We rent liquid chromatographs to laboratories, where they run day and night and are often loaded in a hurry. We need a new needle arm assembly for their carousel autosampler: it takes samples from closed vials and visits a wash cup.

1. Volume is 400 a year, at a works cost of no more than 700 euros each.
2. Vial and wash positions lie 50° apart on a 90.5 mm radius about one upright axis. Swing at 45°/s and arrive within 0.5 mm.
3. Vials are 12 mm across and 32 to 47 mm tall. Their bases stand 44 mm above the mounting floor. Clear the tallest, and bring the needle's point within 3 mm of the inside floor. Lift speed is 12 mm/s.
4. Allow 25 N for entering a septum. The vial must stay down when the needle leaves.
5. Let air into the vial at up to 0.5 bar while drawing. Air and sample lines are 1/16 inch tube.
6. Report a missing vial. The needle must not sink when power fails.
7. Fit within 180 x 160 mm of floor and 310 mm of height, not counting loose leads and the arm's sweep. Mass is at most 1.35 kg, since our engineers carry spares.
8. The instrument supplies two stepper drivers, 24 V and up to 1 A a phase, and 5 V for sensors. Its floor is flat and takes M4 screws from below, where you want them.
9. Last one million injections among solvent splashes. The sample's path must resist acetonitrile, methanol and dilute acid.
10. Customers must be able to change the needle with the unit in place.
11. The maker is a small machining and sheet-metal shop. It has no money for moulds or casting tools, and cuts internal threads with stock taps.

# The design

**Two motions on one column**

The load that matters is 25 N upward at a needle 90.5 mm from the axis: 2.3 N·m trying to tip the arm. Everything between septum and instrument floor must carry it. The swing itself is light work. A quarter-kilo arm reaching 45°/s in a tenth of a second needs about 0.01 N·m; the rest is friction and cable drag.

The arm slides on a 10 mm column and turns with it. Both motors stay on the base, so only sensor wires and two thin tubes have to follow the arm.

A motor directly on the column would move the needle 2.8 mm a step. I want about 12:1. A belt with a 12-tooth pulley of 2 mm pitch would need a 144-tooth wheel, 92 mm across, round the column. Instead a barrel cam lies under the arm's tail. A ball-ended rod, 70 mm from the column, runs in its groove and slides through the tail as the arm lifts. Two cam turns give the full 60° between stops, and a half step is 0.075°, or 0.12 mm at the needle. A spring holds the ball down in the groove, so its height needs no adjustment.

The cam is 42 mm across and 81 long, in acetal. At 400 a year and without moulds, it is turned from bar and its groove is milled. The motor gives about 0.1 N·m at 90 rpm; times 12 and an efficiency of 0.5, that is 0.6 N·m at the arm. I allow 0.4 for friction and drag, still to be measured.

For the lift, a screw beside the column would take floor area and stand open to splashes. I put it inside the column. A bronze nut reaches through a slot in the column's wall and pushes the arm on the axis of its guide. The same tongue makes the column turn with the arm.

The screw is a rolled 10-24 thread, 4.83 mm across, because the shop can cut the nut with a stock tap. Its lead is 1.058 mm, so 12 mm/s means 680 rpm. At about 0.086 N·m and 31% efficiency it pushes 160 N. Its lead angle is 4.7° against a friction angle near 10°, so it holds without a brake.

**What carries the 25 N**

A ball bushing for a 10 mm shaft is 19 mm across, wider than my 15 mm arm, and its balls would run over the slot. A plain bronze bush costs less and fits. It is 30 mm long. With the stripper's and follower's springs the moment is 2.5 N·m, or about 84 N at each end of the bush. Needle, springs and bush friction at 0.15 then ask 25 + 7.7 + 5.7 + 25 = 63 N. The arm's own weight gives 2.5 N of that, which leaves about 60 N for the screw. With old grease, at 0.25, it is about 77 N. I design for 95.

The column is hardened 420 stainless, ground, with a 7 mm bore. That clears the nut's 6.5 mm nose by 0.25 all round, and I keep it no larger because the slot already weakens the wall. Two flanged bearings with their balls 17 mm apart carry it in a milled aluminium housing: 2.5 N·m over 17 mm is about 150 N on each. A nut clamps their inner rings over a spacer that the fitter faces to suit, which takes out the play.

The chassis is bent from 2 mm aluminium sheet, which needs no tool of its own. It is too thin to hold the piercing moment, so two stainless posts under the lift motor take most of it straight to the floor. They stand 66.7 mm apart, so the needle's moment puts up to 25 × 90.5 / 66.7 = 34 N on each, and its upward force adds 12.5 N to the pull on the nearer one. The needle pierces 23° off their line, so about 1 N·m also bends them; 24 mm tall and clamped at both ends, they give 0.01 mm at the needle. That leaves the sheet little more than the swing's load, so it need not be steel. The same posts clamp the motor to the housing.

The mass limit makes me choose two short motors, 28 mm long, and aluminium for chassis, side bracket, housing and arm.

**Through the septum and out again**

One needle stout enough for sample and air would need the full force on its point. Two side by side would make two holes. I put one inside the other. A 1/32 inch capillary with a closed cone point opens the septum at about 8 N; I estimate that it buckles near 16. A 17-gauge air needle follows 22 mm behind through the same hole. In a 32 mm vial it ends 7.5 mm under the cap, above the liquid.

The sample needle can back up 3 mm on a spring, in case a vial's floor is high. Its path is 316 stainless, PEEK and FEP. An O-ring on its sleeve, squeezed 13%, holds the air.

A sprung foot, on a rod beside the needles, rests on the cap with 5 N at first and 7.7 N at full stroke. It is there to hold the vial down as the needles leave. When the foot rises, its flag leaves a slotted sensor; if the flag stays, there is no vial. The foot's spring and the follower's are long and soft, because they work at every injection. The follower's sets the unit's height.

**Wires, assembly and service**

A grey cable loops from the side bracket to the arm's tail, tied on both sides of its grommet so that the loop cannot pull on its plug. The sample tube is gripped on the arm, so its loop to the needle rides along.

The fitter builds column, bearings and housing first, screws them under the deck, then fits cam and swing motor. The arm is built up on the bench, except for the needle head above its holder and the grey cable's clip, and lowered over the column, with the ball into the groove. The lift nut goes in from the side, the screw is run up through it, and the posts clamp the motor. To change a needle, the customer unscrews the knurled seat on the needle head, draws the needle out by its tube and undoes one fitting.

**Check against the brief**

- Cost: not costed; it must be, against 700 euros, before release. Bent sheet, the milled cam, plain bushes, a stock tap and steppers without encoders serve it.
- Swing: met for travel, with 60° against 50°. Speed is to be tested.
- Arrival within 0.5 mm: not yet met by calculation. With the arm at the top, the follower rod stands 79 mm out of its bush. A drag of 0.4 N·m bends it 0.2 mm, which is 0.25 mm at the needle. The aluminium wall that holds the swing motor, reckoned as standing on its foot alone, adds about 0.08, and the rod's 0.04 mm play in its 30 mm bush 0.16. That makes 0.49 and leaves nothing for the half step: the tail bush must be longer, or the rod thicker.
- Vials: at the top the foot is 5 mm over the tallest cap. Depth is met only once the needle's spring, 3.3 N, has undone the 3 mm that piercing pushes it up; that return is to be tested, and the spring made stronger if it sticks. In 32 mm vials the point can go to 2 mm above the floor. In 47 mm vials the stripper's 45 mm stroke ends the needle's way 44.3 mm below the cap, 47 − 44.3 = 2.7 mm above the vial's base. The arm's height is set by this: 5 mm lower, the point would stop 7.7 mm above the base.
- Lift force and speed: 160 N against 95 by calculation; to be tested.
- Vial stays down: to be tested, since the foot's 5 to 7.7 N must beat the septum's grip; if they don't, the foot needs a stiffer spring.
- Air at 0.5 bar: to be tested. At full depth in a 47 mm vial the air needle ends 22.5 mm under the cap, so in a fuller one it would stand in the sample. This stays open: we must ask the buyer how full they are, and fuller ones need an air needle with its own stroke.
- Missing vial: met. Holding without power: met, by the screw's friction.
- Space: met, about 158 x 131 mm and 282 high, within 180 x 160 and 310.
- Mass: met by calculation; the unit is still to be weighed. Motors, housing, cam, arm, sheet and all the rest make 0.51 + 0.13 + 0.15 + 0.09 + 0.07 + 0.32 = 1.27 kg, and leads and tubes about 0.03 more, against 1.35. Steel sheet, a 38 mm swing motor and two pillars for a stay, which the brief does not ask for, would add 0.12 + 0.09 + 0.07 = 0.28 kg and miss the limit.
- Supply and floor: met; both motors run at 0.6 A, and five M4 screws hold the unit.
- One million injections: to be tested with splashes, once the lift nut's wear is worked out. Solvents: met by the materials of the sample's path; the FKM seal in the air's path is to be tested in acetonitrile and methanol vapour, and changed to FFKM if it swells.
- Needle change in place: met, but the seal needs a film of grease each time.

Three more weak spots remain. I estimate that the arm's tip gives about 0.5 mm under 25 N, mostly through the slotted column. The lift stalls if it runs dry, so grease belongs in the service plan. And the unit must not pierce until both posts are screwed down.

design.py (build123d, millimetres) builds the pieces and their assembly, and ends with product, the parts list, where each made piece names the folder of its shop programs. Its other words: bodies: what moves as one, the first standing still; joins: how the copies of a body hold; joints: a tree, each at 0 in the pose drawn; stops: copies that meet at the end of a range; couples: gears, screws, belts and cables; followers: pushed along until they touch; springs: their two ends; cables: drawn only; order: each copy with the way it comes from, and how far; show: about six seconds of the product at work; stands: false if it is held, hung or bolted down; mounted: what a wall, door or bench holds; part_of: the larger machine; in_place: wound, tied or threaded where it sits; yearly: how many are made in a year; spec: the ratings, loads, sizes and flows of such a product; drives: what moves each axis; tools: tool points with their payload. Part 1 of 3:

FILE: design.py
"""Needle arm assembly of a carousel HPLC autosampler.

Swing: the lying stepper turns a barrel cam, whose groove carries the sprung follower rod, and with it the arm, round the column (12:1).
Lift: the upright stepper turns a lead screw inside the column, and the arm slides on column and follower rod.
The stripper's foot holds the vial down. The sample needle opens the septum with its closed cone point, and draws through a side port;
the air needle round it follows through the same hole, and ends above the liquid.
"""

import functools
import math
from collections import namedtuple

from build123d import *


X, Y, Z = Vector(1, 0, 0), Vector(0, 1, 0), Vector(0, 0, 1)

# ---- Shop standards
PITCH = {2: 0.4, 2.5: 0.45, 3: 0.5, 4: 0.7}
TAP_DRILL = {2: 1.6, 2.5: 2.05, 3: 2.5, 4: 3.3}
CLEARANCE = {2: 2.4, 2.5: 2.9, 3: 3.4, 4: 4.5}
CLINCH = {3: (4.2, 6.3, 1.5), 4: (5.4, 7.9, 2)}  # self-clinching nuts: hole, body, height
NUTS = {3: (5.5, 2.4), 4: (7, 3.2)}  # ISO 4032: across flats, height
DRILL_POINT = 118
CONE = math.tan(math.radians(90 - DRILL_POINT / 2))  # the slope of a drill's point
LEAD_IN = 0.3
PRESS = 0.03  # on a bush's outside; its reamer goes through again after pressing
RUN = 0.04  # off a sliding rod
PIN_FIT = 0.02  # a dowel's hole is reamed so much under size
PIN_D = 2  # spring pins
CHASSIS_T, CHASSIS_R = 2.0, 2.0  # sheet, inside bend radius
STRIP_T, STRIP_R = 1.52, 1.6
FLAG_T, FLAG_R = 0.76, 0.8
RELIEF_W, RELIEF_DEEP = 2.5, 1.5

# ---- Axes
ARM_ANGLE = 24  # of the tail, from +x
SWING_RANGE = (-55, 5)
LIFT_RANGE, LIFT_HOME = (-50, 10.5), 10
NEEDLE_GIVE = 3  # for the spread of the vials' floors; the controller counts the depth from the cap

# ---- Steppers, NEMA 23
Motor = namedtuple("Motor", "front stack length rotor leads")  # lengths of front bell, stack and motor; rotor and leads' grommet along z
SWING_SIZE = LIFT_SIZE = Motor(10.5, 7, 28, (-21, -6), (-16, -7))  # short stacks, for the mass limit
MOTOR_D, MOTOR_FLANGE_T, MOTOR_HOLES = 56.4, 5, 47.14
PILOT_D, PILOT_H = 38.1, 1.6
SHAFT_D, SHAFT_L, SHAFT_FLAT = 6.35, 20.6, 0.5
ROTOR_D = 26
RATING_PLATE, RATING_PLATE_T, RATING_PLATE_R = (21, 8), 0.2, 10
LEADS_R, LIFT_LEADS_ANGLE, SWING_LEADS_ANGLE = 30.2, 200, 195
BOLT_R = MOTOR_HOLES / math.sqrt(2)
MOTOR_Z = LIFT_SIZE.length + 1  # the lift motor's face: it hangs clear of the floor
SCREW_D, SCREW_LEAD, SCREW_CORE = 4.826, 25.4 / 24, 3.8  # the lead screw, rolled 10-24 UNC, and its nut's tap drill
SCREW_START, SCREW_TOP = 4, 141
POST_D, POST_L, POST_THREAD = 7.938, MOTOR_Z - MOTOR_FLANGE_T, 10  # 5/16 inch bar; two posts take the piercing moment to the instrument's floor
POST_STUD_L, POST_STUD_THREAD = 25, 14
SLOTTED_W, SLOTTED_DEEP = 1.587, 0.8  # the driver's slot in the column's nut, and twice as deep in a post

# ---- Swing housing, on the lift motor's face
HOUSING_ANGLE = 40.5
HOUSING_W, HOUSING_D, HOUSING_T, HOUSING_CORNER, HOUSING_THREAD = 57, 63, 17.5, 5, 9.5
HOUSING_BLEND = 9  # between the round body and its corners
RING_D, RING_TOP = 42, 20.5
BEARING_ID, BEARING_RING, BEARING_OD, BEARING_W = 10, 12.9, 19, 5  # F6800
BEARING_FLANGE_D, BEARING_FLANGE_T = 21, 1
BEARING_SEAT = BEARING_OD - 0.02  # N7: the load swings round the outer rings
BEARING_FACES = (3, 25)  # back to back, flanges outward, balls 17 apart: 150 N each when piercing, 700 N at a stall, of 840 static
SPACER_D, SPACER_BORE = 12.7, 10.1  # between the inner rings; of aluminium, so that it grows with the housing
SPACER_L = BEARING_FACES[1] - BEARING_FACES[0] - 2 * BEARING_W  # faced to suit its pair of bearings, 0.015 short of the gap: 35 N of preload
BOSS_D, BOSS_TOP = 24, BEARING_FACES[1] - BEARING_FLANGE_T
PILOT_DEEP = BEARING_FACES[0] + BEARING_FLANGE_T
CORE_D, CORE_DEEP = 36, 14  # hollow round the boss
STOP_D, STOP_L, STOP_R, STOP_ANGLES, STOP_SUNK = 2.5, 8, 14.5, (30, 60), 4.5
STOP_HOLE = STOP_D - PIN_FIT
DOWEL_R, DOWEL_ANGLE, DOWEL_DEEP = 26, 40, 7.5  # clocks the housing and its stops to the deck

# ---- Chassis
DECK_Z = MOTOR_Z + HOUSING_T
DECK_TOP = DECK_Z + CHASSIS_T
FRONT_Y, REAR_Y = -44, 40.5  # the front wall's outer face, the rear wall's inner face
FRONT_BEND, REAR_BEND = (3, 33.5), (12, 45.5)
CAM_X, CAM_Z = 66, 37
WALL_HALF, WALL_END, APRON_Z = 29, 107, 26
REAR_LEG = (18, 44)
FRONT_FOOT_Y, REAR_FOOT_Y = -26, 58.5
FEET = [(46, -32.5), (86, -32.5), (31, 52)]  # M4, for the instrument's floor
STUD_M, HOLDER_STUD_L, HOME_STUD_L = 3, 15, 10  # self-clinching, heads flush
SLOT_ARC, SCREW_WINDOW, PEG_HOLE = 30, 12, 2.2

# ---- Side bracket
LEDGE_X = (92.5, 106)
RIB_Y, RIB_Z = (-6, 18), 38
TAB_SCREW_X, TAB_SCREW_Z = 100.5, (31, 38.5)
GREY_BUSH_AT, GREY_BUSH_D, GREY_BUSH_LIP = (111.5, 0), 9, 1.2

# ---- Barrel cam
CAM_D, CAM_Y, CAM_L = 42, -41.5, 81
CAM_RATIO, CAM_OVERRUN = 12, 2  # the groove runs on past both hard stops
GROOVE_D, BALL_HEIGHT = 4.763, 20.6  # the ball's centre above the cam's axis
CAM_SHAFT_DEEP = FRONT_Y + SHAFT_L - CAM_Y  # the motor's shaft bottoms, and so places the cam endwise
CAM_AXLE_DEEP, CAM_EDGE = 31.5, 0.5
CAM_SCREW_Y, CAM_SCREW_ANGLE, CAM_SCREW_L, CAM_SCREW_WAY = (9.5, 52.5), 12, 10, 4.2
INSERT_D, INSERT_L, INSERT_SUNK, INSERT_WAY = 5, 8, 9, 6  # brass, for the set screws
DATUM_D, DATUM_R, DATUM_DEEP = 3, 14, 5  # four holes that index the barrel while its groove is cut
INDEX_Y, INDEX_ANGLE, INDEX_TIP, INDEX_L = 21, 40, 26, 12
INDEX_DEEP = CAM_D / 2 - INDEX_TIP + INDEX_L + 1
INDEX_SENSOR_X, INDEX_SENSOR_HOLES, INDEX_SENSOR_T = 96.5, 16, 6
AXLE_D, AXLE_L = 5, 40
OUTBOARD_RING, OUTBOARD_OD = 6.9, 11  # 685
HOLDER_T, HOLDER_D, HOLDER_HOLES, HOLDER_EAR, HOLDER_LIP = 6, 16, 22, 8, 9.5
HOLDER_BLEND, HOLDER_SCREW_HOLE = 3.5, 3.8  # wide holes: the holder centres itself on the axle before its nuts are tightened

# ---- Arm: x along it from the column's axis, z up from its underside
ARM_Z, ARM_W, ARM_H = 132.5, 15, 15  # so high that the stripper's stroke lets the needle down to the floor of a 47 vial
ARM_NOSE, ARM_TAIL, NOSE_BEVEL = -97.5, 76, (9, 5.5)
ARM_TOP, ARM_SIDE = ARM_Z + ARM_H, ARM_W / 2
ARM_BUSH_OD, ARM_BUSH_L, ARM_LIP_D, ARM_LIP_T = 11.6, 30, 10.3, 1  # the bush stops on the lip
ARM_BUSH_DROP = ARM_BUSH_L + ARM_LIP_T - ARM_H
TAIL_BUSH_OD, TAIL_BUSH_HEAD, TAIL_BUSH_RISE, TAIL_BUSH_DROP = 7, 8, 9, 6
STRIPPER_BUSH_OD = 5
NUT_W, NUT_Z, NUT_CORNER, NUT_PORT_PLAY = 6.5, (-11, -2), 1.3, 0.2  # the lift nut's tongue
NUT_FLANGE_T, NUT_STEM_W, NUT_BAR, NUT_HOLES, NUT_SCREW_Z = 3.5, 8, (26, 7), 19, 4  # its flange, on the arm's far side
BOARD_L, BOARD_W, BOARD_T, BOARD_CORNER, BOARD_PLAY = 21, 9, 1.0, 2, 0.2
BOARD_FORK_X, BOARD_SOCKET_X, BOARD_HOLE = -6.5, 6.5, 2.2
POCKETS, POCKET_FLOOR = (-65.5, 54), 8  # the middles: vial sensor, lift home sensor
WINDOW_W, WINDOW_H, WINDOW_UP = 7.5, 3.6, 2.6
WINDOW_DEEP = ARM_SIDE - BOARD_W / 2 + BOARD_CORNER
BRACKET_SCREWS_X, TAIL_SCREWS_X, BRACKET_SCREWS_Z = (-69.5, -61.5), (50, 58.5), 3.7
BRACKET_PINS_X, TAIL_PINS_X = (-83.5, -56.5), (45, 64)  # two spring pins stand each bracket square
BRACKET_PIN_L, BRACKET_PIN_SUNK, BRACKET_PIN_DEEP = 6, 3.7, 4.2
AIR_CLIP_X = -75.5  # the screw of the air line's clip, through the spring bracket
GREY_D, WIRE_CLIP = 6, (-26, 4.5, 1.6)  # the grey cable; x and z of the small clip's screw, and its cable's diameter
CLIP_T, CLIP_TAB, CLIP_RISE = 1.0, 1.5, 3.8
SIDE_TAP, NUT_TAP, TOP_TAP = 6.5, 8, 5.5
NOSE_SCREW_AT = (-78.5, -5.5)
GUIDE_X, GUIDE_W, GUIDE_EARS, GUIDE_SCREW_X = (5.9, 41), 11, (12, 27), 13.8
GUIDE_SLOT_END, GUIDE_PIN_L, GUIDE_PIN_DEEP = 31, 10, 8.5
GUIDE_PIN_X = GUIDE_SLOT_END + (CLEARANCE[3] - PIN_D) / 2 - 0.1  # the pin stands at the slot's end, and keeps the guide 0.8 off the column
GUIDE_WING_Y, GUIDE_WING_Z = 14, 17  # the tall ear's wing
TUBE_D, TUBE_HOLE, TUBE_HOLE_AT = 1.6, 4, (9, 22)  # 1/16 inch tube, gripped by a grommet

# ---- Column and collar
COLUMN_D, COLUMN_BORE, COLUMN_FLAT = 10, 7, 0.5  # the bore only clears screw and nut, so that the slotted wall stays stiff
COLUMN_FLANGE_D, COLUMN_FLANGE_T = 12.4, 0.8  # it stands on the upper bearing, and carries the collar
COLUMN_PITCH, COLUMN_THREAD, COLUMN_NECK, COLUMN_RELIEF = 0.5, 2.5, 9.3, 1.3  # M10 x 0.5
COLUMN_NUT_D, COLUMN_NUT_H = 12.8, 2.6  # it clamps the inner rings and their spacer to the flange, so both stops of the lift bear on solid metal
CAP_D, CAP_T, CAP_L, CAP_PRESS = 9.8, 1, 4, 0.1  # it keeps the grease in; the column passes through the arm's top
COLUMN_Z = MOTOR_Z + BEARING_FACES[0] - COLUMN_NUT_H - 0.1
COLUMN_SEAT = MOTOR_Z + BEARING_FACES[1] - COLUMN_Z
COLUMN_L = ARM_TOP - CAP_T - COLUMN_Z
SLOT_W, SLOT_CORNER = NUT_W + 0.1, 1.2  # the nut's tongue keys column and collar to the arm
SLOT_EDGE = 0.3  # its rim is broken all round, so that it cuts neither a finger nor the bush
SLOT_Z = (ARM_Z + NUT_Z[0] + LIFT_RANGE[0] - 0.5 - COLUMN_Z, ARM_Z + NUT_Z[1] + LIFT_RANGE[1] - COLUMN_Z)
COLLAR_Z, COLLAR_D, COLLAR_H, COLLAR_BOSS_D = 50, 33, 9.5, 20
COLLAR_TOP = ARM_Z - ARM_BUSH_DROP + LIFT_RANGE[0] - COLLAR_Z
SKIRT_D, SKIRT_H = 25, COLUMN_Z + COLUMN_SEAT + COLUMN_FLANGE_T - COLLAR_Z
COLLAR_SCREW_Z, COLLAR_SCREW_L, COLLAR_SCREW_ANGLE, COLLAR_FLAT_W = (SKIRT_H + COLLAR_H) / 2, 12, -115, 3.175
COLLAR_FLAT_Z = COLLAR_Z + COLLAR_SCREW_Z - COLUMN_Z
NOTCH = (HOUSING_ANGLE + STOP_ANGLES[0] - ARM_ANGLE - SWING_RANGE[1], HOUSING_ANGLE + STOP_ANGLES[1] - ARM_ANGLE - SWING_RANGE[0])
HOME_ANGLE, HOME_R, HOME_SCREW_R, HOME_BASE = 47, 41.5, 28.5, 3.5
FLAG_ANGLE = HOME_ANGLE - ARM_ANGLE - SWING_RANGE[1]
FLAG_W, FLAG_SCREW_R, FLAG_TAP, FLAG_DROP = 5, 14.4, 4.5, 6.5

# ---- Stripper
STRIPPER_X, STRIPPER_D, FOOT_Z = -81, 3, 86
STRIPPER_TRAVEL = ARM_Z - FOOT_Z - STRIP_T
FOOT_W, FOOT_HEEL, FOOT_LEG, FOOT_HOLE = 7, 3, 7.2, 4
STRIPPER_L = ARM_TOP - FOOT_Z  # to the shoulder under the flag
STRIPPER_STUD, STRIPPER_FLATS = 2, 2.1  # the same two flats key foot and flag
FLAG_STUD_L, TONGUE_L, KEY_PLAY, STUD_RELIEF = 5.5, FLAG_T - 0.1, 0.05, 1.3
VIAL_PLATE, VIAL_VANE = (-3.5, 5, -3.2), (2.6, 3.8)  # back, front and near edge; width and drop
FINGER_W, FINGER_PLAY = 2, 0.3  # a flag's finger, and its play on each side in the bracket's slot
STRIPPER_SPRING = dict(wire=0.55, outer=7, active_coils=58, free_length=169, fitted_length=85)  # 5 to 7.7 N; long and soft, for millions of full strokes
SPRING_ROD_D, SPRING_ROD_L, SPRING_ROD_TAP, SPRING_ROD_HOLE = 5, STRIPPER_SPRING["fitted_length"] + 6, 6, 7  # only its bush guides a rod: the bracket stands 1 clear
SPRING_WASHER = (9, 5.3, 1)  # DIN 433 M5; it seats the spring, and floats under the bracket
SCREWDRIVER_W, SCREWDRIVER_DEEP = 0.794, 1.2
BRACKET_T, BRACKET_R, BRACKET_W, BRACKET_FOOT_H = 2.28, 2.4, 10, 7.4
BRACKET_TOE, SLOT_OVERRUN = -54, 2
BRACKET_TOP = ARM_H + FLAG_T + STRIPPER_SPRING["fitted_length"] + SPRING_WASHER[2]

# ---- Follower: a spring keeps its ball seated in the groove, whatever the heat, the wear and the lift
FOLLOWER_R = 70
ROD_D, ROD_STUD, ROD_FLATS = GROOVE_D - RUN, 3, 3.2  # stud and flats
LIFT_FLAG_Z = ARM_TOP + TAIL_BUSH_RISE + LIFT_RANGE[1] + 1
ROD_SHOULDER = LIFT_FLAG_Z - CAM_Z - BALL_HEIGHT
LIFT_PLATE, LIFT_VANE = (4.2, -4.2, -4.2), (4, 14)
FOLLOWER_SPRING = dict(wire=0.55, outer=7.5, active_coils=62, free_length=176, fitted_length=98)  # 3 to 5.7 N; 355 to 675 MPa over the whole lift, for millions of strokes
FOLLOWER_RANGE = (-LIFT_RANGE[1] - 1, -LIFT_RANGE[0] + 1)
TAIL_ROD_L, TAIL_TOE = FOLLOWER_SPRING["fitted_length"] + 15, 42.5
TAIL_TOP = LIFT_FLAG_Z - ARM_Z + FLAG_T + FOLLOWER_SPRING["fitted_length"] + SPRING_WASHER[2]
TAIL_TAB_X, TAIL_TAB_Y, TAIL_TAB_Z = FOLLOWER_R - BRACKET_W / 2 - BRACKET_R - BRACKET_T, 24.5, (13.5, 21.5)  # for the grey cable's clip
GREY_SCREW = Vector(TAIL_TAB_X, 20, sum(TAIL_TAB_Z) / 2)

# ---- Needle head, z from the arm's top
NEEDLE_AT = (-90.5, 3)
SHANK_D, SHANK_NECK, SHANK_GROOVE = 6, 5.3, 3  # the set screw stands in the groove, and takes the piercing force
BODY_D, BODY_H, BODY_FLAT, HEAD_H = 10.5, 6, 4.5, 15
HEAD_D, HEAD_PITCH, HEAD_THREAD_TOP, HEAD_NECK, HEAD_RELIEF = 8, 0.75, 12, 7, 1.3
AIRWAY_D, AIRWAY_Z, THROAT_D, AIR_NEEDLE_TOP, AIR_PORT_Z = 3.1, -7.5, 1.0, -9, 3  # the throat is narrower than the air needle's bore
Needle = namedtuple("Needle", "outer bore length cone tip port port_z")  # the cone's length and its tip's diameter; the side port's diameter and height
AIR_NEEDLE = Needle(1.47, 1.07, 30, 2, 0.95, 0.5, 3)  # ISO 9626 17G
AIR_NEEDLE_MOUTH, AIR_NEEDLE_HOLE = 0.85, 1.5  # its nose is swaged close to the sample needle, so that it spreads the septum and cuts none
SAMPLE_NEEDLE = Needle(0.79, 0.25, 88, 1.2, 0.15, 0.25, 1.6)  # 1/32 inch capillary; it pierces with 8 N, and would buckle at 16 N if its point slid
SLEEVE_D, SLEEVE_L, SLEEVE_CONE = 1.59, 30, 1.5  # its shank: 1/16 inch, for the ferrule and the seal
SEAL_BORE, SEAL_CORD, GLAND_D, GLAND_DEEP = 1.5, 1.5, 4.2, 2  # an O-ring on the sleeve, lightly squeezed (13%) and greased, so that the spring draws the needle through it
FITTING_M, FITTING_THREAD, FITTING_TAP = 3, 3, 4.8  # the air line's compression fitting
FITTING_AF, FITTING_HEX, FITTING_L, FITTING_BORE, FITTING_GRIP = 5, 3, 8, 0.9, 6
PORT_D, PORT_PITCH, PORT_CORE, PORT_DEEP, PORT_THREAD = 4.826, 25.4 / 32, 4, 6, 4.8  # 10-32 UNF flat-bottom port for 1/16 inch tube
FERRULE_D, FERRULE_H, FERRULE_CONE, TUBE_NUT_PROUD = 3.8, 2.5, (3.2, 2.2, 1.5), 3.5
TUBE_NUT_L = PORT_DEEP - FERRULE_H + TUBE_NUT_PROUD
HUB_OD, HUB_WEB, HUB_WAY = 7, 0.8, 0.7  # the needle flange: a union, on whose web needle and tube butt; 0.3 microlitres
HUB_L = 2 * PORT_DEEP + HUB_WEB
NEEDLE_CAP_D, NEEDLE_CAP_BORE, NEEDLE_CAP_DEEP, NEEDLE_CAP_WEB, NEEDLE_WAY = 10, 7.2, HEAD_H - BODY_H + 0.2, 1.5, 1.8
NEEDLE_CAP_THREADS = (7.8, 7.5)  # below and above; each runs more than two pitches past what is screwed into it
BUFFER, BUFFER_Z = (7, 2.2, 1), BODY_H + NEEDLE_CAP_DEEP + NEEDLE_CAP_WEB  # a rubber washer, on which the needle comes to rest
HUB_Z = BUFFER_Z + BUFFER[2] + TUBE_NUT_PROUD
NEEDLE_SPRING = dict(wire=0.5, outer=6.8, active_coils=8, free_length=24, fitted_length=12)  # 3.3 to 4.1 N
SEAT_HEAD, SEAT_THREAD, SEAT_SPIGOT, SEAT_WAY = 3, 5.5, 4.5, 2.4
SEAT_Z = HUB_Z + HUB_L + NEEDLE_SPRING["fitted_length"] + SEAT_THREAD
SEAT_L = SEAT_Z - HUB_Z - HUB_L - TUBE_NUT_PROUD - NEEDLE_GIVE
NEEDLE_CAP_H, CHAMBER_DEEP = SEAT_Z - BODY_H, SEAT_Z - BUFFER_Z

# ---- Harness
WIRE_D, TIE_BORE, TIE_W = 1.3, 3.4, 2.5
MOTOR_WIRES = ("red", "white", "green", "#ece3a0")


def polar(radius, angle, z=0.0):
    return Vector(radius * math.cos(math.radians(angle)), radius * math.sin(math.radians(angle)), z)


def outline(corners, plane=Plane.XY):
    """A sketch through corners (u, v) or (u, v, radius)."""
    with BuildSketch() as shape:
        Polygon(*[c[:2] for c in corners], align=None)
        for u, v, radius in (c for c in corners if len(c) > 2):
            fillet(shape.vertices().sort_by_distance((u, v, 0))[0], radius)
    return plane * shape.sketch


def box_corners(u0, u1, v0, v1):
    return [(u0, v0), (u1, v0), (u1, v1), (u0, v1)]


def wall(y):
    """A sketch plane at y, with u = x and v = z."""
    return Plane.XZ.offset(-y)


def turned(profile):
    """Revolves the profile (radius, z) about z."""
    revolve(outline(profile, Plane.XZ), Axis.Z)


def disc(d, z0, z1, mode=Mode.ADD):
    with Locations((0, 0, (z0 + z1) / 2)):
        Cylinder(d / 2, z1 - z0, mode=mode)


def point_length(d):
    return d / 2 * CONE


def drilled(at, along, d, depth, lead=0.0, point=False):
    """A hole from at, with a 45 degree lead-in and the drill's point if asked."""
    mouth = [(d / 2 + lead, 0), (d / 2, lead)] if lead else [(d / 2, 0)]
    frame = Plane(at, z_dir=along)
    section = outline([(0, 0), *mouth, (d / 2, depth), (0, depth + point * point_length(d))], Plane(at, x_dir=frame.x_dir, z_dir=-frame.y_dir))
    revolve(section, Axis(at, along), mode=Mode.SUBTRACT)


def core_depth(m, depth):
    return round(depth + 2 * PITCH[m], 1)


def tapped(at, along, m, depth):
    """A blind tapped hole over its tap drill."""
    drilled(at, along, TAP_DRILL[m], core_depth(m, depth), point=True)
    drilled(at, along, m, depth)


def fold(centre, first, second, along, t, r):
    """A 90 degree bend about centre, from the side `first` to the side `second`, as long as `along`."""
    with BuildSketch() as ring:
        Circle(r + t)
        Circle(r, mode=Mode.SUBTRACT)
        Rectangle(r + t, r + t, align=Align.MIN, mode=Mode.INTERSECT)
    extrude(Plane(centre, x_dir=first, z_dir=first.cross(second)) * ring.sketch, along.length, dir=along)


def sleeve_profile(outer, bore, z0, z1, edge=LEAD_IN):
    return [(bore / 2, z0), (outer / 2 - edge, z0), (outer / 2, z0 + edge), (outer / 2, z1 - edge), (outer / 2 - edge, z1), (bore / 2, z1)]


def flats(across, z0, z1):
    """Two flats on a rod, which key a piece of sheet."""
    for side in (-1, 1):
        extrude(outline(box_corners(-across, across, side * across / 2, side * across), Plane.XY.offset(z0)), z1 - z0, dir=Z, mode=Mode.SUBTRACT)


def stud_neck(m):
    return TAP_DRILL[m] - 0.15


def stud_corners(m, shoulder):
    """A flag's stud with its thread relief, from the tongue that stands on the shoulder."""
    root, top = shoulder + TONGUE_L, shoulder + FLAG_STUD_L
    return [(stud_neck(m) / 2, root), (stud_neck(m) / 2, root + STUD_RELIEF), (m / 2, root + STUD_RELIEF), (m / 2, top - LEAD_IN), (m / 2 - LEAD_IN, top), (0, top)]


def keyhole(d, across):
    with BuildSketch() as hole:
        Circle(d / 2 + KEY_PLAY)
        Rectangle(2 * d, across + KEY_PLAY, mode=Mode.INTERSECT)
    return hole.sketch


# ---- Frame

FRONT_IN, REAR_OUT = FRONT_Y + CHASSIS_T, REAR_Y + CHASSIS_T
WALL_TOP, WALL_FOOT = DECK_Z - CHASSIS_R, CHASSIS_T + CHASSIS_R  # where the bends end
DECK_FRONT, DECK_REAR = FRONT_IN + CHASSIS_R, REAR_Y - CHASSIS_R
CORNER_ANGLES = [HOUSING_ANGLE + 45 + 90 * k for k in range(4)]
SWING_MOTOR_HOLES = [(CAM_X + i * MOTOR_HOLES / 2, CAM_Z + k * MOTOR_HOLES / 2) for i in (-1, 1) for k in (-1, 1)]
INDEX_SENSOR_SCREWS = [(INDEX_SENSOR_X, CAM_Y + INDEX_Y + side * INDEX_SENSOR_HOLES / 2) for side in (-1, 1)]
HOLDER_STUDS = [Vector(CAM_X + side * HOLDER_HOLES / 2, REAR_Y, CAM_Z) for side in (-1, 1)]
HOME_STUD = polar(HOME_SCREW_R, HOME_ANGLE, DECK_Z)
TAB_NUTS = [(Vector(TAB_SCREW_X, y, z) + inward * CHASSIS_T, inward) for y, inward in ((FRONT_IN, Y), (REAR_Y, -Y)) for z in TAB_SCREW_Z]
BRACKET_TAPS = [((x, y, DECK_TOP), -Z, 2) for x, y in INDEX_SENSOR_SCREWS]


def make_chassis():
    left, right = CAM_X - WALL_HALF, CAM_X + WALL_HALF
    front_relief, rear_relief = FRONT_BEND[0] - RELIEF_W, REAR_BEND[0] - RELIEF_W
    deck = [
        (FRONT_BEND[0], DECK_FRONT), (FRONT_BEND[1], DECK_FRONT), (FRONT_BEND[1], 8, 1), (REAR_BEND[1], 10, 1), (REAR_BEND[1], DECK_REAR),
        (REAR_BEND[0], DECK_REAR), (REAR_BEND[0], DECK_REAR - RELIEF_DEEP, 1), (rear_relief, DECK_REAR - RELIEF_DEEP, 1),
        (rear_relief, 40, 1), (-16, 39, 3), (-24.5, 21, 10), (-24.5, -5, 20), (-7, -43, 3),
        (front_relief, -43, 1), (front_relief, DECK_FRONT + RELIEF_DEEP, 1), (FRONT_BEND[0], DECK_FRONT + RELIEF_DEEP, 1),
    ]
    front = [
        (FRONT_BEND[0], WALL_TOP), (FRONT_BEND[0], APRON_Z, 1), (left, APRON_Z, 1), (left, WALL_FOOT), (right, WALL_FOOT), (right, APRON_Z, 1),
        (WALL_END, APRON_Z, 2), (WALL_END, WALL_TOP, 2), (right, WALL_TOP, 1), (right, CAM_Z + WALL_HALF, 2), (left, CAM_Z + WALL_HALF, 2),
        (left, WALL_TOP - RELIEF_DEEP, 1), (FRONT_BEND[1], WALL_TOP - RELIEF_DEEP, 1), (FRONT_BEND[1], WALL_TOP),
    ]
    rear = [
        (REAR_BEND[0], WALL_TOP), (REAR_BEND[0], APRON_Z, 2), (REAR_LEG[0], APRON_Z, 1), (REAR_LEG[0], WALL_FOOT), (REAR_LEG[1], WALL_FOOT), (REAR_LEG[1], APRON_Z, 1),
        (WALL_END, APRON_Z, 2), (WALL_END, DECK_TOP, 2), (REAR_BEND[1] + RELIEF_W, DECK_TOP, 1), (REAR_BEND[1] + RELIEF_W, WALL_TOP - RELIEF_DEEP, 1),
        (REAR_BEND[1], WALL_TOP - RELIEF_DEEP, 1), (REAR_BEND[1], WALL_TOP),
    ]
    with BuildPart() as chassis:
        with BuildSketch(Plane.XY.offset(DECK_Z)):
            add(outline(deck))
            Circle(RING_D / 2 + 0.15, mode=Mode.SUBTRACT)
            for angle in CORNER_ANGLES[::2]:  # for the housing's screws
                SlotArc(Edge.make_circle(BOLT_R, start_angle=angle, end_angle=angle + SLOT_ARC), CLEARANCE[4], mode=Mode.SUBTRACT)
            with Locations(polar(BOLT_R, CORNER_ANGLES[3])):
                Circle(SCREW_WINDOW / 2, mode=Mode.SUBTRACT)
            with Locations(polar(HOME_R, HOME_ANGLE)):  # locates the home sensor
                Circle(PEG_HOLE / 2, mode=Mode.SUBTRACT)
            with Locations(polar(DOWEL_R, HOUSING_ANGLE + DOWEL_ANGLE)):
                Circle(STOP_D / 2 + 0.05, mode=Mode.SUBTRACT)
        extrude(amount=CHASSIS_T, dir=Z)
        fold((FRONT_BEND[0], DECK_FRONT, WALL_TOP), Z, -Y, X * (FRONT_BEND[1] - FRONT_BEND[0]), CHASSIS_T, CHASSIS_R)
        extrude(outline(front, wall(FRONT_Y)), CHASSIS_T, dir=Y)
        fold((REAR_BEND[0], DECK_REAR, WALL_TOP), Z, Y, X * (REAR_BEND[1] - REAR_BEND[0]), CHASSIS_T, CHASSIS_R)
        extrude(outline(rear, wall(REAR_Y)), CHASSIS_T, dir=Y)
        # feet
        fold((left, DECK_FRONT, WALL_FOOT), -Y, -Z, X * (right - left), CHASSIS_T, CHASSIS_R)
        extrude(outline([(left, DECK_FRONT), (right, DECK_FRONT), (right, FRONT_FOOT_Y, 2), (left, FRONT_FOOT_Y, 2)]), CHASSIS_T, dir=Z)
        heel = REAR_OUT + CHASSIS_R
        fold((REAR_LEG[0], heel, WALL_FOOT), -Y, -Z, X * (REAR_LEG[1] - REAR_LEG[0]), CHASSIS_T, CHASSIS_R)
        extrude(outline([(REAR_LEG[0], heel), (REAR_LEG[1], heel), (REAR_LEG[1], REAR_FOOT_Y, 2), (REAR_LEG[0], REAR_FOOT_Y, 2)]), CHASSIS_T, dir=Z)
        for x, y in FEET:
            drilled((x, y, 0), Z, CLINCH[4][0], CHASSIS_T)
        drilled((CAM_X, FRONT_Y, CAM_Z), Y, PILOT_D + 0.2, CHASSIS_T)  # NEMA 23 pilot
        drilled((CAM_X, REAR_Y, CAM_Z), Y, HOLDER_LIP, CHASSIS_T)
        for y in (FRONT_Y, REAR_Y):
            for z in TAB_SCREW_Z:
                drilled((TAB_SCREW_X, y, z), Y, CLEARANCE[3] + 0.2, CHASSIS_T)
        for x, z in SWING_MOTOR_HOLES:
            drilled((x, FRONT_Y, z), Y, CLEARANCE[4], CHASSIS_T)
        for at in HOLDER_STUDS:
            drilled(at, Y, STUD_M, CHASSIS_T)
        drilled(HOME_STUD, Z, STUD_M, CHASSIS_T)
    return chassis.part


def make_side_bracket():
    inner, outer = LEDGE_X
    near, far = FRONT_IN + CHASSIS_T + CHASSIS_R, REAR_Y - CHASSIS_T - CHASSIS_R
    rib = inner + CHASSIS_T + CHASSIS_R
    relief = rib + RELIEF_DEEP
    ledge = [
        (inner, near), (outer, near), (outer, -7.5, 2), (119, -7.5, 5), (119, 7.5, 5), (outer, 7.5, 2), (outer, far), (inner, far),
        (inner, RIB_Y[1] + RELIEF_W), (relief, RIB_Y[1] + RELIEF_W, 1), (relief, RIB_Y[1], 1), (rib, RIB_Y[1]),
        (rib, RIB_Y[0]), (relief, RIB_Y[0], 1), (relief, RIB_Y[0] - RELIEF_W, 1), (inner, RIB_Y[0] - RELIEF_W),
    ]
    tab = [(inner, WALL_TOP), (inner, APRON_Z, 2), (outer, APRON_Z, 2), (outer, WALL_TOP)]
    with BuildPart() as bracket:
        extrude(outline(ledge, Plane.XY.offset(DECK_Z)), CHASSIS_T, dir=Z)
        for y, face, way in ((near, FRONT_IN, -Y), (far, REAR_Y, Y)):
            fold((inner, y, WALL_TOP), Z, way, X * (outer - inner), CHASSIS_T, CHASSIS_R)
            extrude(outline(tab, wall(face)), CHASSIS_T, dir=-way)
        fold((rib, RIB_Y[0], WALL_TOP), Z, -X, Y * (RIB_Y[1] - RIB_Y[0]), CHASSIS_T, CHASSIS_R)
        extrude(outline([(RIB_Y[0], WALL_TOP), (RIB_Y[0], RIB_Z, 1), (RIB_Y[1], RIB_Z, 1), (RIB_Y[1], WALL_TOP)], Plane.YZ.offset(inner)), CHASSIS_T, dir=X)
        drilled((*GREY_BUSH_AT, DECK_Z), Z, GREY_BUSH_D, CHASSIS_T)
        for at, inward in TAB_NUTS:
            drilled(at, -inward, CLINCH[3][0], CHASSIS_T)
        for at, along, m in BRACKET_TAPS:
            drilled(at, along, m, CHASSIS_T)
    return bracket.part


def driver_slot(across, z, wide, deep):
    """A slot across the end at z; it runs down if `deep` is negative."""
    extrude(outline(box_corners(-wide / 2, wide / 2, -across, across), Plane.XY.offset(z)), deep, dir=Z, mode=Mode.SUBTRACT)


def make_motor_post():
    """From the floor. Its stud clamps the lift motor's flange to the swing housing."""
    post, stud, top = POST_D / 2, 2, POST_L + POST_STUD_L
    with BuildPart() as part:
        turned([(0, 0), (post - LEAD_IN, 0), (post, LEAD_IN), (post, POST_L), (stud, POST_L), (stud, top - 0.5), (stud - 0.5, top), (0, top)])  # M4
        tapped((0, 0, 0), Z, 4, POST_THREAD)  # M4, for the instrument's floor
        driver_slot(POST_D, 0, SLOTTED_W, 2 * SLOTTED_DEEP)
    return part.part


def housing_outline():
    with BuildSketch() as flange:
        RectangleRounded(HOUSING_W, HOUSING_W, HOUSING_CORNER)
        Circle(HOUSING_D / 2)
        fillet([v for v in flange.vertices() if math.hypot(v.X, v.Y) < HOUSING_D / 2 + 0.1], HOUSING_BLEND)
    return flange.sketch


def make_swing_housing():
    with BuildPart() as housing:
        with BuildSketch():
            add(housing_outline())
            with GridLocations(MOTOR_HOLES, MOTOR_HOLES, 2, 2):  # M4, NEMA 23
                Circle(2, mode=Mode.SUBTRACT)
        extrude(amount=HOUSING_T)
        disc(RING_D, HOUSING_T, RING_TOP)
        chamfer(housing.edges().group_by(Axis.Z)[-1], LEAD_IN)
        disc(BOSS_D, RING_TOP, BOSS_TOP)
        for angle in CORNER_ANGLES:
            drilled(polar(BOLT_R, angle - HOUSING_ANGLE), Z, CLEARANCE[4], HOUSING_T - HOUSING_THREAD, point=True)
        drilled((0, 0, 0), Z, PILOT_D, PILOT_DEEP, LEAD_IN)  # NEMA 23 pilot
        revolve(outline(box_corners(BOSS_D / 2, CORE_D / 2, PILOT_DEEP, CORE_DEEP), Plane.XZ), Axis.Z, mode=Mode.SUBTRACT)
        for z, way in ((PILOT_DEEP, Z), (BOSS_TOP, -Z)):  # two F6800 bearings
            drilled((0, 0, z), way, BEARING_SEAT, (BOSS_TOP - PILOT_DEEP) / 2, LEAD_IN)
        for angle in STOP_ANGLES:
            drilled(polar(STOP_R, angle, RING_TOP), -Z, STOP_HOLE, RING_TOP - CORE_DEEP)
        drilled(polar(DOWEL_R, DOWEL_ANGLE, HOUSING_T), -Z, STOP_HOLE, DOWEL_DEEP, point=True)
    return housing.part


def holder_outline():
    with BuildSketch() as flange:
        Circle(HOLDER_D / 2)
        SlotCenterToCenter(HOLDER_HOLES, HOLDER_EAR)
        fillet([v for v in flange.vertices() if abs(v.X) < HOLDER_D / 2], HOLDER_BLEND)
    return flange.sketch


def make_bearing_holder():
    with BuildPart() as holder:
        extrude(holder_outline(), HOLDER_T, dir=Z)
        drilled((0, 0, 0), Z, OUTBOARD_OD, BEARING_W, LEAD_IN)  # 685 bearing
        drilled((0, 0, 0), Z, HOLDER_LIP, HOLDER_T)
        with GridLocations(HOLDER_HOLES, 0, 2, 1):
            Hole(HOLDER_SCREW_HOLE / 2)
    return holder.part


# ---- Swing drive

DATUM_HOLES = [way * DATUM_R for way in (Z, X, -Z, -X)]
CAM_SCREW_STEPS = [(INSERT_WAY, INSERT_SUNK), (INSERT_D, INSERT_SUNK + INSERT_L), (CAM_SCREW_WAY, CAM_D / 2)]


def groove_point(swing):
    """The ball's centre on the cam at this swing. The lead varies, so that the ratio is constant."""
    ball = polar(FOLLOWER_R, ARM_ANGLE + swing, BALL_HEIGHT) - Vector(CAM_X, CAM_Y, 0)
    return ball.rotate(Axis.Y, CAM_RATIO * swing)


def groove_swings(steps):
    first, last = SWING_RANGE[0] - CAM_OVERRUN, SWING_RANGE[1] + CAM_OVERRUN
    return [first + (last - first) * k / steps for k in range(steps + 1)]


def cam_radial(y, angle):
    """A point on the cam's rim, angle from the top toward +x, and the way outward."""
    out = Z.rotate(Axis.Y, angle)
    return Y * y + out * (CAM_D / 2), out


def make_barrel_cam():
    path = Edge.make_spline([groove_point(swing) for swing in groove_swings(96)])
    with BuildPart() as cam:
        revolve(outline(sleeve_profile(CAM_D, 0, 0, CAM_L, CAM_EDGE)), Axis.Y)
        with BuildSketch(Plane(path @ 0, z_dir=path % 0)):
            Circle(GROOVE_D / 2)
        sweep(path=path, is_frenet=True, mode=Mode.SUBTRACT)
        with Locations(path @ 0, path @ 1):
            Sphere(GROOVE_D / 2 + 0.02, mode=Mode.SUBTRACT)
        drilled((0, 0, 0), Y, SHAFT_D, CAM_SHAFT_DEEP, CAM_EDGE)  # NEMA 23 shaft
        drilled((0, CAM_L, 0), -Y, AXLE_D, CAM_AXLE_DEEP + 1, CAM_EDGE, point=True)
        for at in DATUM_HOLES:
            drilled(at, Y, DATUM_D, DATUM_DEEP, point=True)
        for y in CAM_SCREW_Y:
            at, out = cam_radial(y, CAM_SCREW_ANGLE)
            for d, depth in CAM_SCREW_STEPS:
                drilled(at, -out, d, depth, point=True)
        at, out = cam_radial(INDEX_Y, INDEX_ANGLE)
        drilled(at, -out, PIN_D, INDEX_DEEP, point=True)
    return cam.part


def make_follower_rod():
    """From the ball's centre up."""
    ball, tongue = ROD_D / 2, ROD_SHOULDER + TONGUE_L
    with BuildPart() as rod:
        with BuildSketch(Plane.XZ):
            with BuildLine():
                CenterArc((0, 0), ball, -90, 90)
                Polyline((ball, 0), (ball, tongue), *stud_corners(ROD_STUD, ROD_SHOULDER), (0, -ball))
            make_face()
        revolve(axis=Axis.Z)
        flats(ROD_FLATS, ROD_SHOULDER, tongue)
    return rod.part


def slot_outline():  # for the lift nut's tongue
    return outline([(*c, SLOT_CORNER) for c in box_corners(-SLOT_W / 2, SLOT_W / 2, *SLOT_Z)], wall(0))


def make_column():
    bore, neck, journal, flange, slide = COLUMN_BORE / 2, COLUMN_NECK / 2, COLUMN_D / 2, COLUMN_FLANGE_D / 2, (COLUMN_D - RUN) / 2
    relief, shoulder = COLUMN_THREAD + COLUMN_RELIEF, COLUMN_SEAT + COLUMN_FLANGE_T
    with BuildPart() as column:
        turned([
            (bore, 0), (journal - LEAD_IN, 0), (journal, LEAD_IN), (journal, COLUMN_THREAD), (neck, COLUMN_THREAD), (neck, relief), (journal, relief),
            (journal, COLUMN_SEAT), (flange, COLUMN_SEAT), (flange, shoulder), (slide, shoulder), (slide, COLUMN_L - LEAD_IN), (slide - LEAD_IN, COLUMN_L), (bore, COLUMN_L),
        ])
        extrude(slot_outline(), COLUMN_D, dir=Y, mode=Mode.SUBTRACT)
        sliding_face = column.faces().filter_by(GeomType.CYLINDER).filter_by(lambda face: abs(face.radius - slide) < 1e-4)[0]
        chamfer(sliding_face.inner_wires()[0].edges(), SLOT_EDGE)
        with Locations(Location(polar(COLUMN_D / 2 - COLUMN_FLAT, COLLAR_SCREW_ANGLE, COLLAR_FLAT_Z), (0, 0, COLLAR_SCREW_ANGLE))):  # for the collar's screw
            Box(1, COLUMN_D, COLLAR_FLAT_W, align=(Align.MIN, Align.CENTER, Align.CENTER), mode=Mode.SUBTRACT)
    return column.part


def make_bearing_spacer():
    with BuildPart() as spacer:
        bush(SPACER_D, SPACER_BORE, SPACER_L)
    return spacer.part


def make_column_nut():
    with BuildPart() as nut:
        turned(box_corners(COLUMN_D / 2, COLUMN_NUT_D / 2, 0, COLUMN_NUT_H))  # M10 x 0.5
        driver_slot(COLUMN_NUT_D, 0, SLOTTED_W, SLOTTED_DEEP)
    return nut.part


def notch_corners(inner, outer):
    """The collar's notch: each end face meets a stop pin at the end of the swing."""
    ends = [[polar(r, angle) + polar(STOP_D / 2, angle + turn) for r in (inner, outer)] for angle, turn in zip(NOTCH, (-90, 90))]
    middle = sum(NOTCH) / 2
    return [(p.X, p.Y) for p in (*ends[0], polar(1.5 * outer, middle), *ends[1][::-1], polar(inner, middle))]


def make_collar():
    with BuildPart() as collar:
        turned([
            (SKIRT_D / 2, 0), (COLLAR_D / 2, 0), (COLLAR_D / 2, COLLAR_H - LEAD_IN), (COLLAR_D / 2 - LEAD_IN, COLLAR_H), (COLLAR_BOSS_D / 2, COLLAR_H),
            (COLLAR_BOSS_D / 2, COLLAR_TOP), (COLUMN_D / 2, COLLAR_TOP), (COLUMN_D / 2, SKIRT_H + LEAD_IN), (COLUMN_D / 2 + LEAD_IN, SKIRT_H), (SKIRT_D / 2, SKIRT_H),
        ])
        extrude(outline(notch_corners(SKIRT_D / 2 - 2, COLLAR_D / 2 + 1)), SKIRT_H, dir=Z, mode=Mode.SUBTRACT)
        drilled(polar(COLLAR_D / 2, COLLAR_SCREW_ANGLE, COLLAR_SCREW_Z), -polar(1, COLLAR_SCREW_ANGLE), 3, COLLAR_D / 2)
        tapped(polar(FLAG_SCREW_R, FLAG_ANGLE, COLLAR_H), -Z, 2, FLAG_TAP)
    return collar.part


def make_swing_flag():
    root, knee = COLLAR_BOSS_D / 2 + 0.1, HOME_R - FLAG_T / 2 - FLAG_R
    with BuildPart() as flag:
        with BuildSketch():
            add(outline([(7, -5), (17.5, -5, 1), (19.5, -FLAG_W / 2, 1), (knee, -FLAG_W / 2), (knee, FLAG_W / 2), (19.5, FLAG_W / 2, 1), (17.5, 5, 1), (7, 5)]))
            Circle(root, mode=Mode.SUBTRACT)  # seats on the collar's boss
            with Locations((FLAG_SCREW_R, 0)):
                Circle(CLEARANCE[2] / 2, mode=Mode.SUBTRACT)
        extrude(amount=FLAG_T, dir=Z)
        fold((knee, -FLAG_W / 2, -FLAG_R), Z, X, Y * FLAG_W, FLAG_T, FLAG_R)
        extrude(outline(box_corners(-FLAG_W / 2, FLAG_W / 2, -FLAG_DROP, -FLAG_R), Plane.YZ.offset(knee + FLAG_R)), FLAG_T, dir=X)
    return flag.part


def make_column_cap():
    """From under its head."""
    shank = (COLUMN_BORE + CAP_PRESS) / 2
    with BuildPart() as cap:
        turned([(0, -CAP_L), (shank - LEAD_IN, -CAP_L), (shank, LEAD_IN - CAP_L), (shank, 0), (CAP_D / 2, 0), (CAP_D / 2, CAP_T), (0, CAP_T)])
    return cap.part


# ---- Arm and lift

ARM_SIDE_TAPS = [*[(x, BRACKET_SCREWS_Z) for x in (AIR_CLIP_X, *BRACKET_SCREWS_X, *TAIL_SCREWS_X)], WIRE_CLIP[:2]]
BRACKET_PINS = [Vector(x, ARM_SIDE, BRACKET_SCREWS_Z) for x in (*BRACKET_PINS_X, *TAIL_PINS_X)]
NUT_SCREWS = [(side * NUT_HOLES / 2, NUT_SCREW_Z) for side in (-1, 1)]
ARM_TOP_TAPS = [((GUIDE_SCREW_X, 0), 3), (NOSE_SCREW_AT, 2)]
ARM_BORES = [((FOLLOWER_R, 0), TAIL_BUSH_OD), ((STRIPPER_X, 0), STRIPPER_BUSH_OD), (NEEDLE_AT, SHANK_D)]
NEEDLE_SCREW_Z = ARM_H / 2


def arm_outline():
    return outline([
        (ARM_NOSE + NOSE_BEVEL[0], -ARM_SIDE, 4), (ARM_TAIL, -ARM_SIDE, 1), (ARM_TAIL, ARM_SIDE, 1), (ARM_NOSE, ARM_SIDE, 1), (ARM_NOSE, NOSE_BEVEL[1] - ARM_SIDE, 2),
    ])


def pocket_outline(x):
    with BuildSketch() as pocket:
        with Locations((x, 0)):
            RectangleRounded(BOARD_L + 2 * BOARD_PLAY, BOARD_W + 2 * BOARD_PLAY, BOARD_CORNER)
    return pocket.sketch


def window_outline(x):  # the way in for a board's plug
    with BuildSketch(wall(ARM_SIDE)) as window:
        with Locations((x + BOARD_SOCKET_X, POCKET_FLOOR + WINDOW_UP)):
            SlotOverall(WINDOW_W, WINDOW_H)
    return window.sketch


def make_arm():
    with BuildPart() as arm:
        extrude(arm_outline(), ARM_H, dir=Z)
        chamfer(arm.edges().group_by(Axis.Z)[-1], LEAD_IN)
        drilled((0, 0, 0), Z, ARM_BUSH_OD, ARM_H - ARM_LIP_T, LEAD_IN)
        drilled((0, 0, 0), Z, ARM_LIP_D, ARM_H)
        for (x, y), d in ARM_BORES:
            drilled((x, y, ARM_H), -Z, d, ARM_H, LEAD_IN)
        for x in POCKETS:
            extrude(Pos(0, 0, POCKET_FLOOR) * pocket_outline(x), ARM_H, dir=Z, mode=Mode.SUBTRACT)
            drilled((x, 0, 0), Z, 2, POCKET_FLOOR)
            extrude(window_outline(x), WINDOW_DEEP, dir=-Y, mode=Mode.SUBTRACT)
        for (x, y), m in ARM_TOP_TAPS:
            tapped((x, y, ARM_H), -Z, m, TOP_TAP)
        drilled((GUIDE_PIN_X, 0, ARM_H), -Z, PIN_D, GUIDE_PIN_DEEP, point=True)
        for x, z in ARM_SIDE_TAPS:
            tapped((x, ARM_SIDE, z), -Y, 2.5, SIDE_TAP)
        for at in BRACKET_PINS:
            drilled(at, -Y, PIN_D, BRACKET_PIN_DEEP, point=True)
        for x, z in NUT_SCREWS:
            tapped((x, ARM_SIDE, z), -Y, 3, NUT_TAP)
        drilled((ARM_NOSE, NEEDLE_AT[1], NEEDLE_SCREW_Z), X, 3, NEEDLE_AT[0] - ARM_NOSE)
    return arm.part


ARM_BUSH = (ARM_BUSH_OD + PRESS, COLUMN_D, ARM_BUSH_L)  # outside, bore, length

TAIL_BUSH = (TAIL_BUSH_OD + PRESS, GROOVE_D, TAIL_BUSH_DROP + ARM_H + TAIL_BUSH_RISE)
STRIPPER_BUSH = (STRIPPER_BUSH_OD + PRESS, STRIPPER_D, ARM_H)


def bush_bore(bore, length):
    for z, way in ((0, Z), (length, -Z)):
        drilled((0, 0, z), way, bore, length, LEAD_IN)


def bush(outer, bore, length):
    turned(sleeve_profile(outer, bore, 0, length))
    bush_bore(bore, length)


def tongue_outline(play=0.0, lift=0.0):
    """The section of the lift nut's tongue."""
    half = NUT_W / 2 + play
    return outline([(*c, NUT_CORNER) for c in box_corners(-half, half, NUT_Z[0] + lift - play, NUT_Z[1] + lift + play)], wall(0))


def make_arm_bush():
    with BuildPart() as part:
        bush(*ARM_BUSH)
        extrude(tongue_outline(NUT_PORT_PLAY, ARM_BUSH_DROP), ARM_BUSH_OD, dir=Y, mode=Mode.SUBTRACT)
    return part.part


def make_tail_bush():
    """Its head stops on the arm's top."""
    outer, bore, length = TAIL_BUSH
    head, neck = TAIL_BUSH_HEAD / 2, length - TAIL_BUSH_RISE
    with BuildPart() as part:
        turned([(bore / 2, 0), (outer / 2 - LEAD_IN, 0), (outer / 2, LEAD_IN), (outer / 2, neck), (head, neck), (head, length - LEAD_IN), (head - LEAD_IN, length), (bore / 2, length)])
        bush_bore(bore, length)
    return part.part


def make_stripper_bush():
    with BuildPart() as part:
        bush(*STRIPPER_BUSH)
    return part.part


def nut_flange_outline():
    bar, stem, low, high = NUT_BAR[0] / 2, NUT_STEM_W / 2, NUT_SCREW_Z - NUT_BAR[1] / 2, NUT_SCREW_Z + NUT_BAR[1] / 2
    side = [(stem, NUT_Z[0] - 0.5, 1), (stem, low, 3.5), (bar, low, 1), (bar, high, 1)]
    return outline([*side, *[(-u, v, radius) for u, v, radius in reversed(side)]], wall(ARM_SIDE))


def nut_nose_outline():
    with BuildSketch() as nose:
        Circle(NUT_W / 2)
        Rectangle(NUT_W, ARM_SIDE, align=(Align.CENTER, Align.MIN))
    return nose.sketch


def make_lift_nut():
    """In the arm's coordinates. Its tongue passes through bush and column, and surrounds the screw; the flange holds it square."""
    with BuildPart() as nut:
        extrude(Pos(0, 0, NUT_Z[0]) * nut_nose_outline(), NUT_Z[1] - NUT_Z[0], dir=Z)
        extrude(tongue_outline(), ARM_SIDE, both=True, mode=Mode.INTERSECT)
        extrude(nut_flange_outline(), NUT_FLANGE_T, dir=Y)
        drilled((0, 0, NUT_Z[0]), Z, SCREW_D, NUT_Z[1] - NUT_Z[0])  # 10-24 UNC
        for x, z in NUT_SCREWS:
            drilled((x, ARM_SIDE, z), Y, CLEARANCE[3], NUT_FLANGE_T)
    return nut.part


def make_tube_guide():
    half, reach, (low, high) = GUIDE_W / 2, STRIP_T + STRIP_R, GUIDE_EARS
    short = [(-half, reach), (half, reach), (half, low, 1), (-half, low, 1)]
    tall = [(-half, reach), (half, reach), (half, GUIDE_WING_Z, 1), (GUIDE_WING_Y, GUIDE_WING_Z, 2), (GUIDE_WING_Y, high, 2), (-half, high, 1)]
    with BuildPart() as guide:
        with BuildSketch():
            add(outline(box_corners(GUIDE_X[0] + reach, GUIDE_X[1] - reach, -half, half)))
            with Locations(((GUIDE_SCREW_X + GUIDE_SLOT_END) / 2, 0)):
                SlotCenterToCenter(GUIDE_SLOT_END - GUIDE_SCREW_X, CLEARANCE[3], mode=Mode.SUBTRACT)
        extrude(amount=STRIP_T, dir=Z)
        for x, ear, way in zip(GUIDE_X, (short, tall), (-X, X)):
            fold(Vector(x, -half, reach) - way * reach, -Z, way, Y * GUIDE_W, STRIP_T, STRIP_R)
            extrude(outline(ear, Plane.YZ.offset(x)), STRIP_T, dir=-way)
        drilled((GUIDE_X[1], *TUBE_HOLE_AT), -X, TUBE_HOLE, STRIP_T)
    return guide.part


def make_sensor_board():
    with BuildPart() as board:
        with BuildSketch():
            RectangleRounded(BOARD_L, BOARD_W, BOARD_CORNER)
            Circle(BOARD_HOLE / 2, mode=Mode.SUBTRACT)
        extrude(amount=BOARD_T)
    return board.part


# ---- Stripper and follower

FOOT_REACH = Vector(NEEDLE_AT[0] - STRIPPER_X, NEEDLE_AT[1], 0)


def make_stripper_foot():
    heel, toe, near, far = FOOT_HEEL, FOOT_REACH.X - FOOT_W / 2, FOOT_REACH.Y - FOOT_W / 2, FOOT_REACH.Y + FOOT_W / 2
    with BuildPart() as foot:
        with BuildSketch():
            add(outline([
                (heel, -heel, 2), (heel, FOOT_LEG, 1), (0, FOOT_LEG, 1), (-heel, far, 1), (toe, far, 3), (toe, near, 3), (-heel, near, 0.5), (-heel, -heel, 1.5),
            ]))
            add(keyhole(STRIPPER_D - RUN, STRIPPER_FLATS), mode=Mode.SUBTRACT)
            with Locations(FOOT_REACH):
                Circle(FOOT_HOLE / 2, mode=Mode.SUBTRACT)
        extrude(amount=STRIP_T, dir=Z)
    return foot.part


def make_stripper_rod():
    slide, tongue = (STRIPPER_D - RUN) / 2, STRIPPER_L + TONGUE_L
    with BuildPart() as rod:
        turned([(0, 0), (slide, 0), (slide, tongue), *stud_corners(STRIPPER_STUD, STRIPPER_L)])
        flats(STRIPPER_FLATS, 0, STRIP_T)
        flats(STRIPPER_FLATS, STRIPPER_L, tongue)
    return rod.part


def sensor_flag(plate, vane, reach, hole):
    """Its vane reaches along x to a board's fork. Its finger runs in a bracket's slot, and keeps the rod from turning."""
    (back, front, near), (wide, drop), way = plate, vane, math.copysign(1, reach)
    far, knee, half = ARM_SIDE - 1.5, reach - way * (FLAG_T / 2 + FLAG_R), wide / 2
    side, tip = way * FINGER_W / 2, ARM_SIDE + BRACKET_T
    with BuildPart() as flag:
        with BuildSketch():
            add(outline([
                (back, near, 2), (front, near, 1), (front, -half, 0.5), (knee, -half), (knee, half), (front, half, 0.5), (front, far, 0.5),
                (side, far, 0.5), (side, tip, 0.5), (-side, tip, 0.5), (-side, far, 0.5), (back, far, 0.5),
            ]))
            add(hole, mode=Mode.SUBTRACT)
        extrude(amount=FLAG_T, dir=Z)
        fold((knee, -half, -FLAG_R), Z, X * way, Y * wide, FLAG_T, FLAG_R)
        extrude(outline(box_corners(-half, half, -drop, -FLAG_R), Plane.YZ.offset(knee + way * FLAG_R)), FLAG_T, dir=X * way)
    return flag.part


def make_vial_flag():
    return sensor_flag(VIAL_PLATE, VIAL_VANE, POCKETS[0] + BOARD_FORK_X - STRIPPER_X, keyhole(STRIPPER_D - RUN, STRIPPER_FLATS))


def make_lift_flag():
    return sensor_flag(LIFT_PLATE, LIFT_VANE, POCKETS[1] + BOARD_FORK_X - FOLLOWER_R, keyhole(ROD_D, ROD_FLATS))


def spring_rod(length, m):
    """It guides a spring, and is a flag's nut."""
    turned([(0, 0), (SPRING_ROD_D / 2, 0), (SPRING_ROD_D / 2, length - 0.5), (SPRING_ROD_D / 2 - 0.5, length), (0, length)])
    tapped((0, 0, 0), Z, m, SPRING_ROD_TAP)
    driver_slot(SPRING_ROD_D, length, SCREWDRIVER_W, -SCREWDRIVER_DEEP)


def make_spring_rod():
    with BuildPart() as rod:
        spring_rod(SPRING_ROD_L, STRIPPER_STUD)
    return rod.part


def make_tail_rod():
    with BuildPart() as rod:
        spring_rod(TAIL_ROD_L, ROD_STUD)
    return rod.part


def spring_bracket(rod_x, toe, top, stroke, screws, pins):
    """On the arm's far side. The foot runs from the upright to the toe; `stroke` is the flag's lowest and highest place."""
    half, knee, lip = math.copysign(BRACKET_W / 2, toe - rod_x), top - BRACKET_R, ARM_SIDE - BRACKET_R
    heel, instep, (low, high) = rod_x - half, rod_x + half, stroke
    with BuildSketch(wall(ARM_SIDE)) as upright:
        add(outline([(heel, 0, 1), (toe, 0, 1), (toe, BRACKET_FOOT_H, 1), (instep, BRACKET_FOOT_H, 2), (instep, knee), (heel, knee)]))
        with Locations((rod_x, (low + high + FLAG_T) / 2)):
            SlotOverall(high - low + FLAG_T + 2 * SLOT_OVERRUN, FINGER_W + 2 * FINGER_PLAY, 90, mode=Mode.SUBTRACT)
    extrude(upright.sketch, BRACKET_T, dir=Y)
    fold((heel, lip, knee), Y, Z, X * (instep - heel), BRACKET_T, BRACKET_R)
    extrude(outline([(heel, lip), (heel, -5, 4), (instep, -5, 4), (instep, lip)], Plane.XY.offset(top)), BRACKET_T, dir=Z)
    for x in screws:
        drilled((x, ARM_SIDE, BRACKET_SCREWS_Z), Y, CLEARANCE[2.5], BRACKET_T)
    drilled((rod_x, 0, top), Z, SPRING_ROD_HOLE, BRACKET_T)  # after bending, in one jig with the pins' holes
    for x in pins:
        drilled((x, ARM_SIDE, BRACKET_SCREWS_Z), Y, PIN_D, BRACKET_T)


def make_spring_bracket():
    """In the arm's coordinates."""
    with BuildPart() as bracket:
        spring_bracket(STRIPPER_X, BRACKET_TOE, BRACKET_TOP, (ARM_H, ARM_H + STRIPPER_TRAVEL), (AIR_CLIP_X, *BRACKET_SCREWS_X), BRACKET_PINS_X)
    return bracket.part


def make_tail_bracket():
    """In the arm's coordinates."""
    (low, high), root = TAIL_TAB_Z, ARM_SIDE + BRACKET_T + BRACKET_R
    with BuildPart() as bracket:
        spring_bracket(FOLLOWER_R, TAIL_TOE, TAIL_TOP, [LIFT_FLAG_Z - ARM_Z + end for end in FOLLOWER_RANGE], TAIL_SCREWS_X, TAIL_PINS_X)
        fold((FOLLOWER_R - BRACKET_W / 2, root, low), -Y, -X, Z * (high - low), BRACKET_T, BRACKET_R)
        extrude(outline([(root, low), (TAIL_TAB_Y, low, 1), (TAIL_TAB_Y, high, 1), (root, high)], Plane.YZ.offset(TAIL_TAB_X)), BRACKET_T, dir=X)
        drilled(GREY_SCREW, X, 2.5, BRACKET_T)
    return bracket.part


def coil(wire, outer, fitted_length, **_):
    turned(box_corners(outer / 2 - wire, outer / 2, 0, fitted_length))


def make_stripper_spring():
    with BuildPart() as spring:
        coil(**STRIPPER_SPRING)
    return spring.part


def make_follower_spring():
    with BuildPart() as spring:
        coil(**FOLLOWER_SPRING)
    return spring.part


# ---- Needle head

SHANK_GROOVE_Z = [NEEDLE_SCREW_Z - ARM_H + side * SHANK_GROOVE / 2 for side in (-1, 1)]
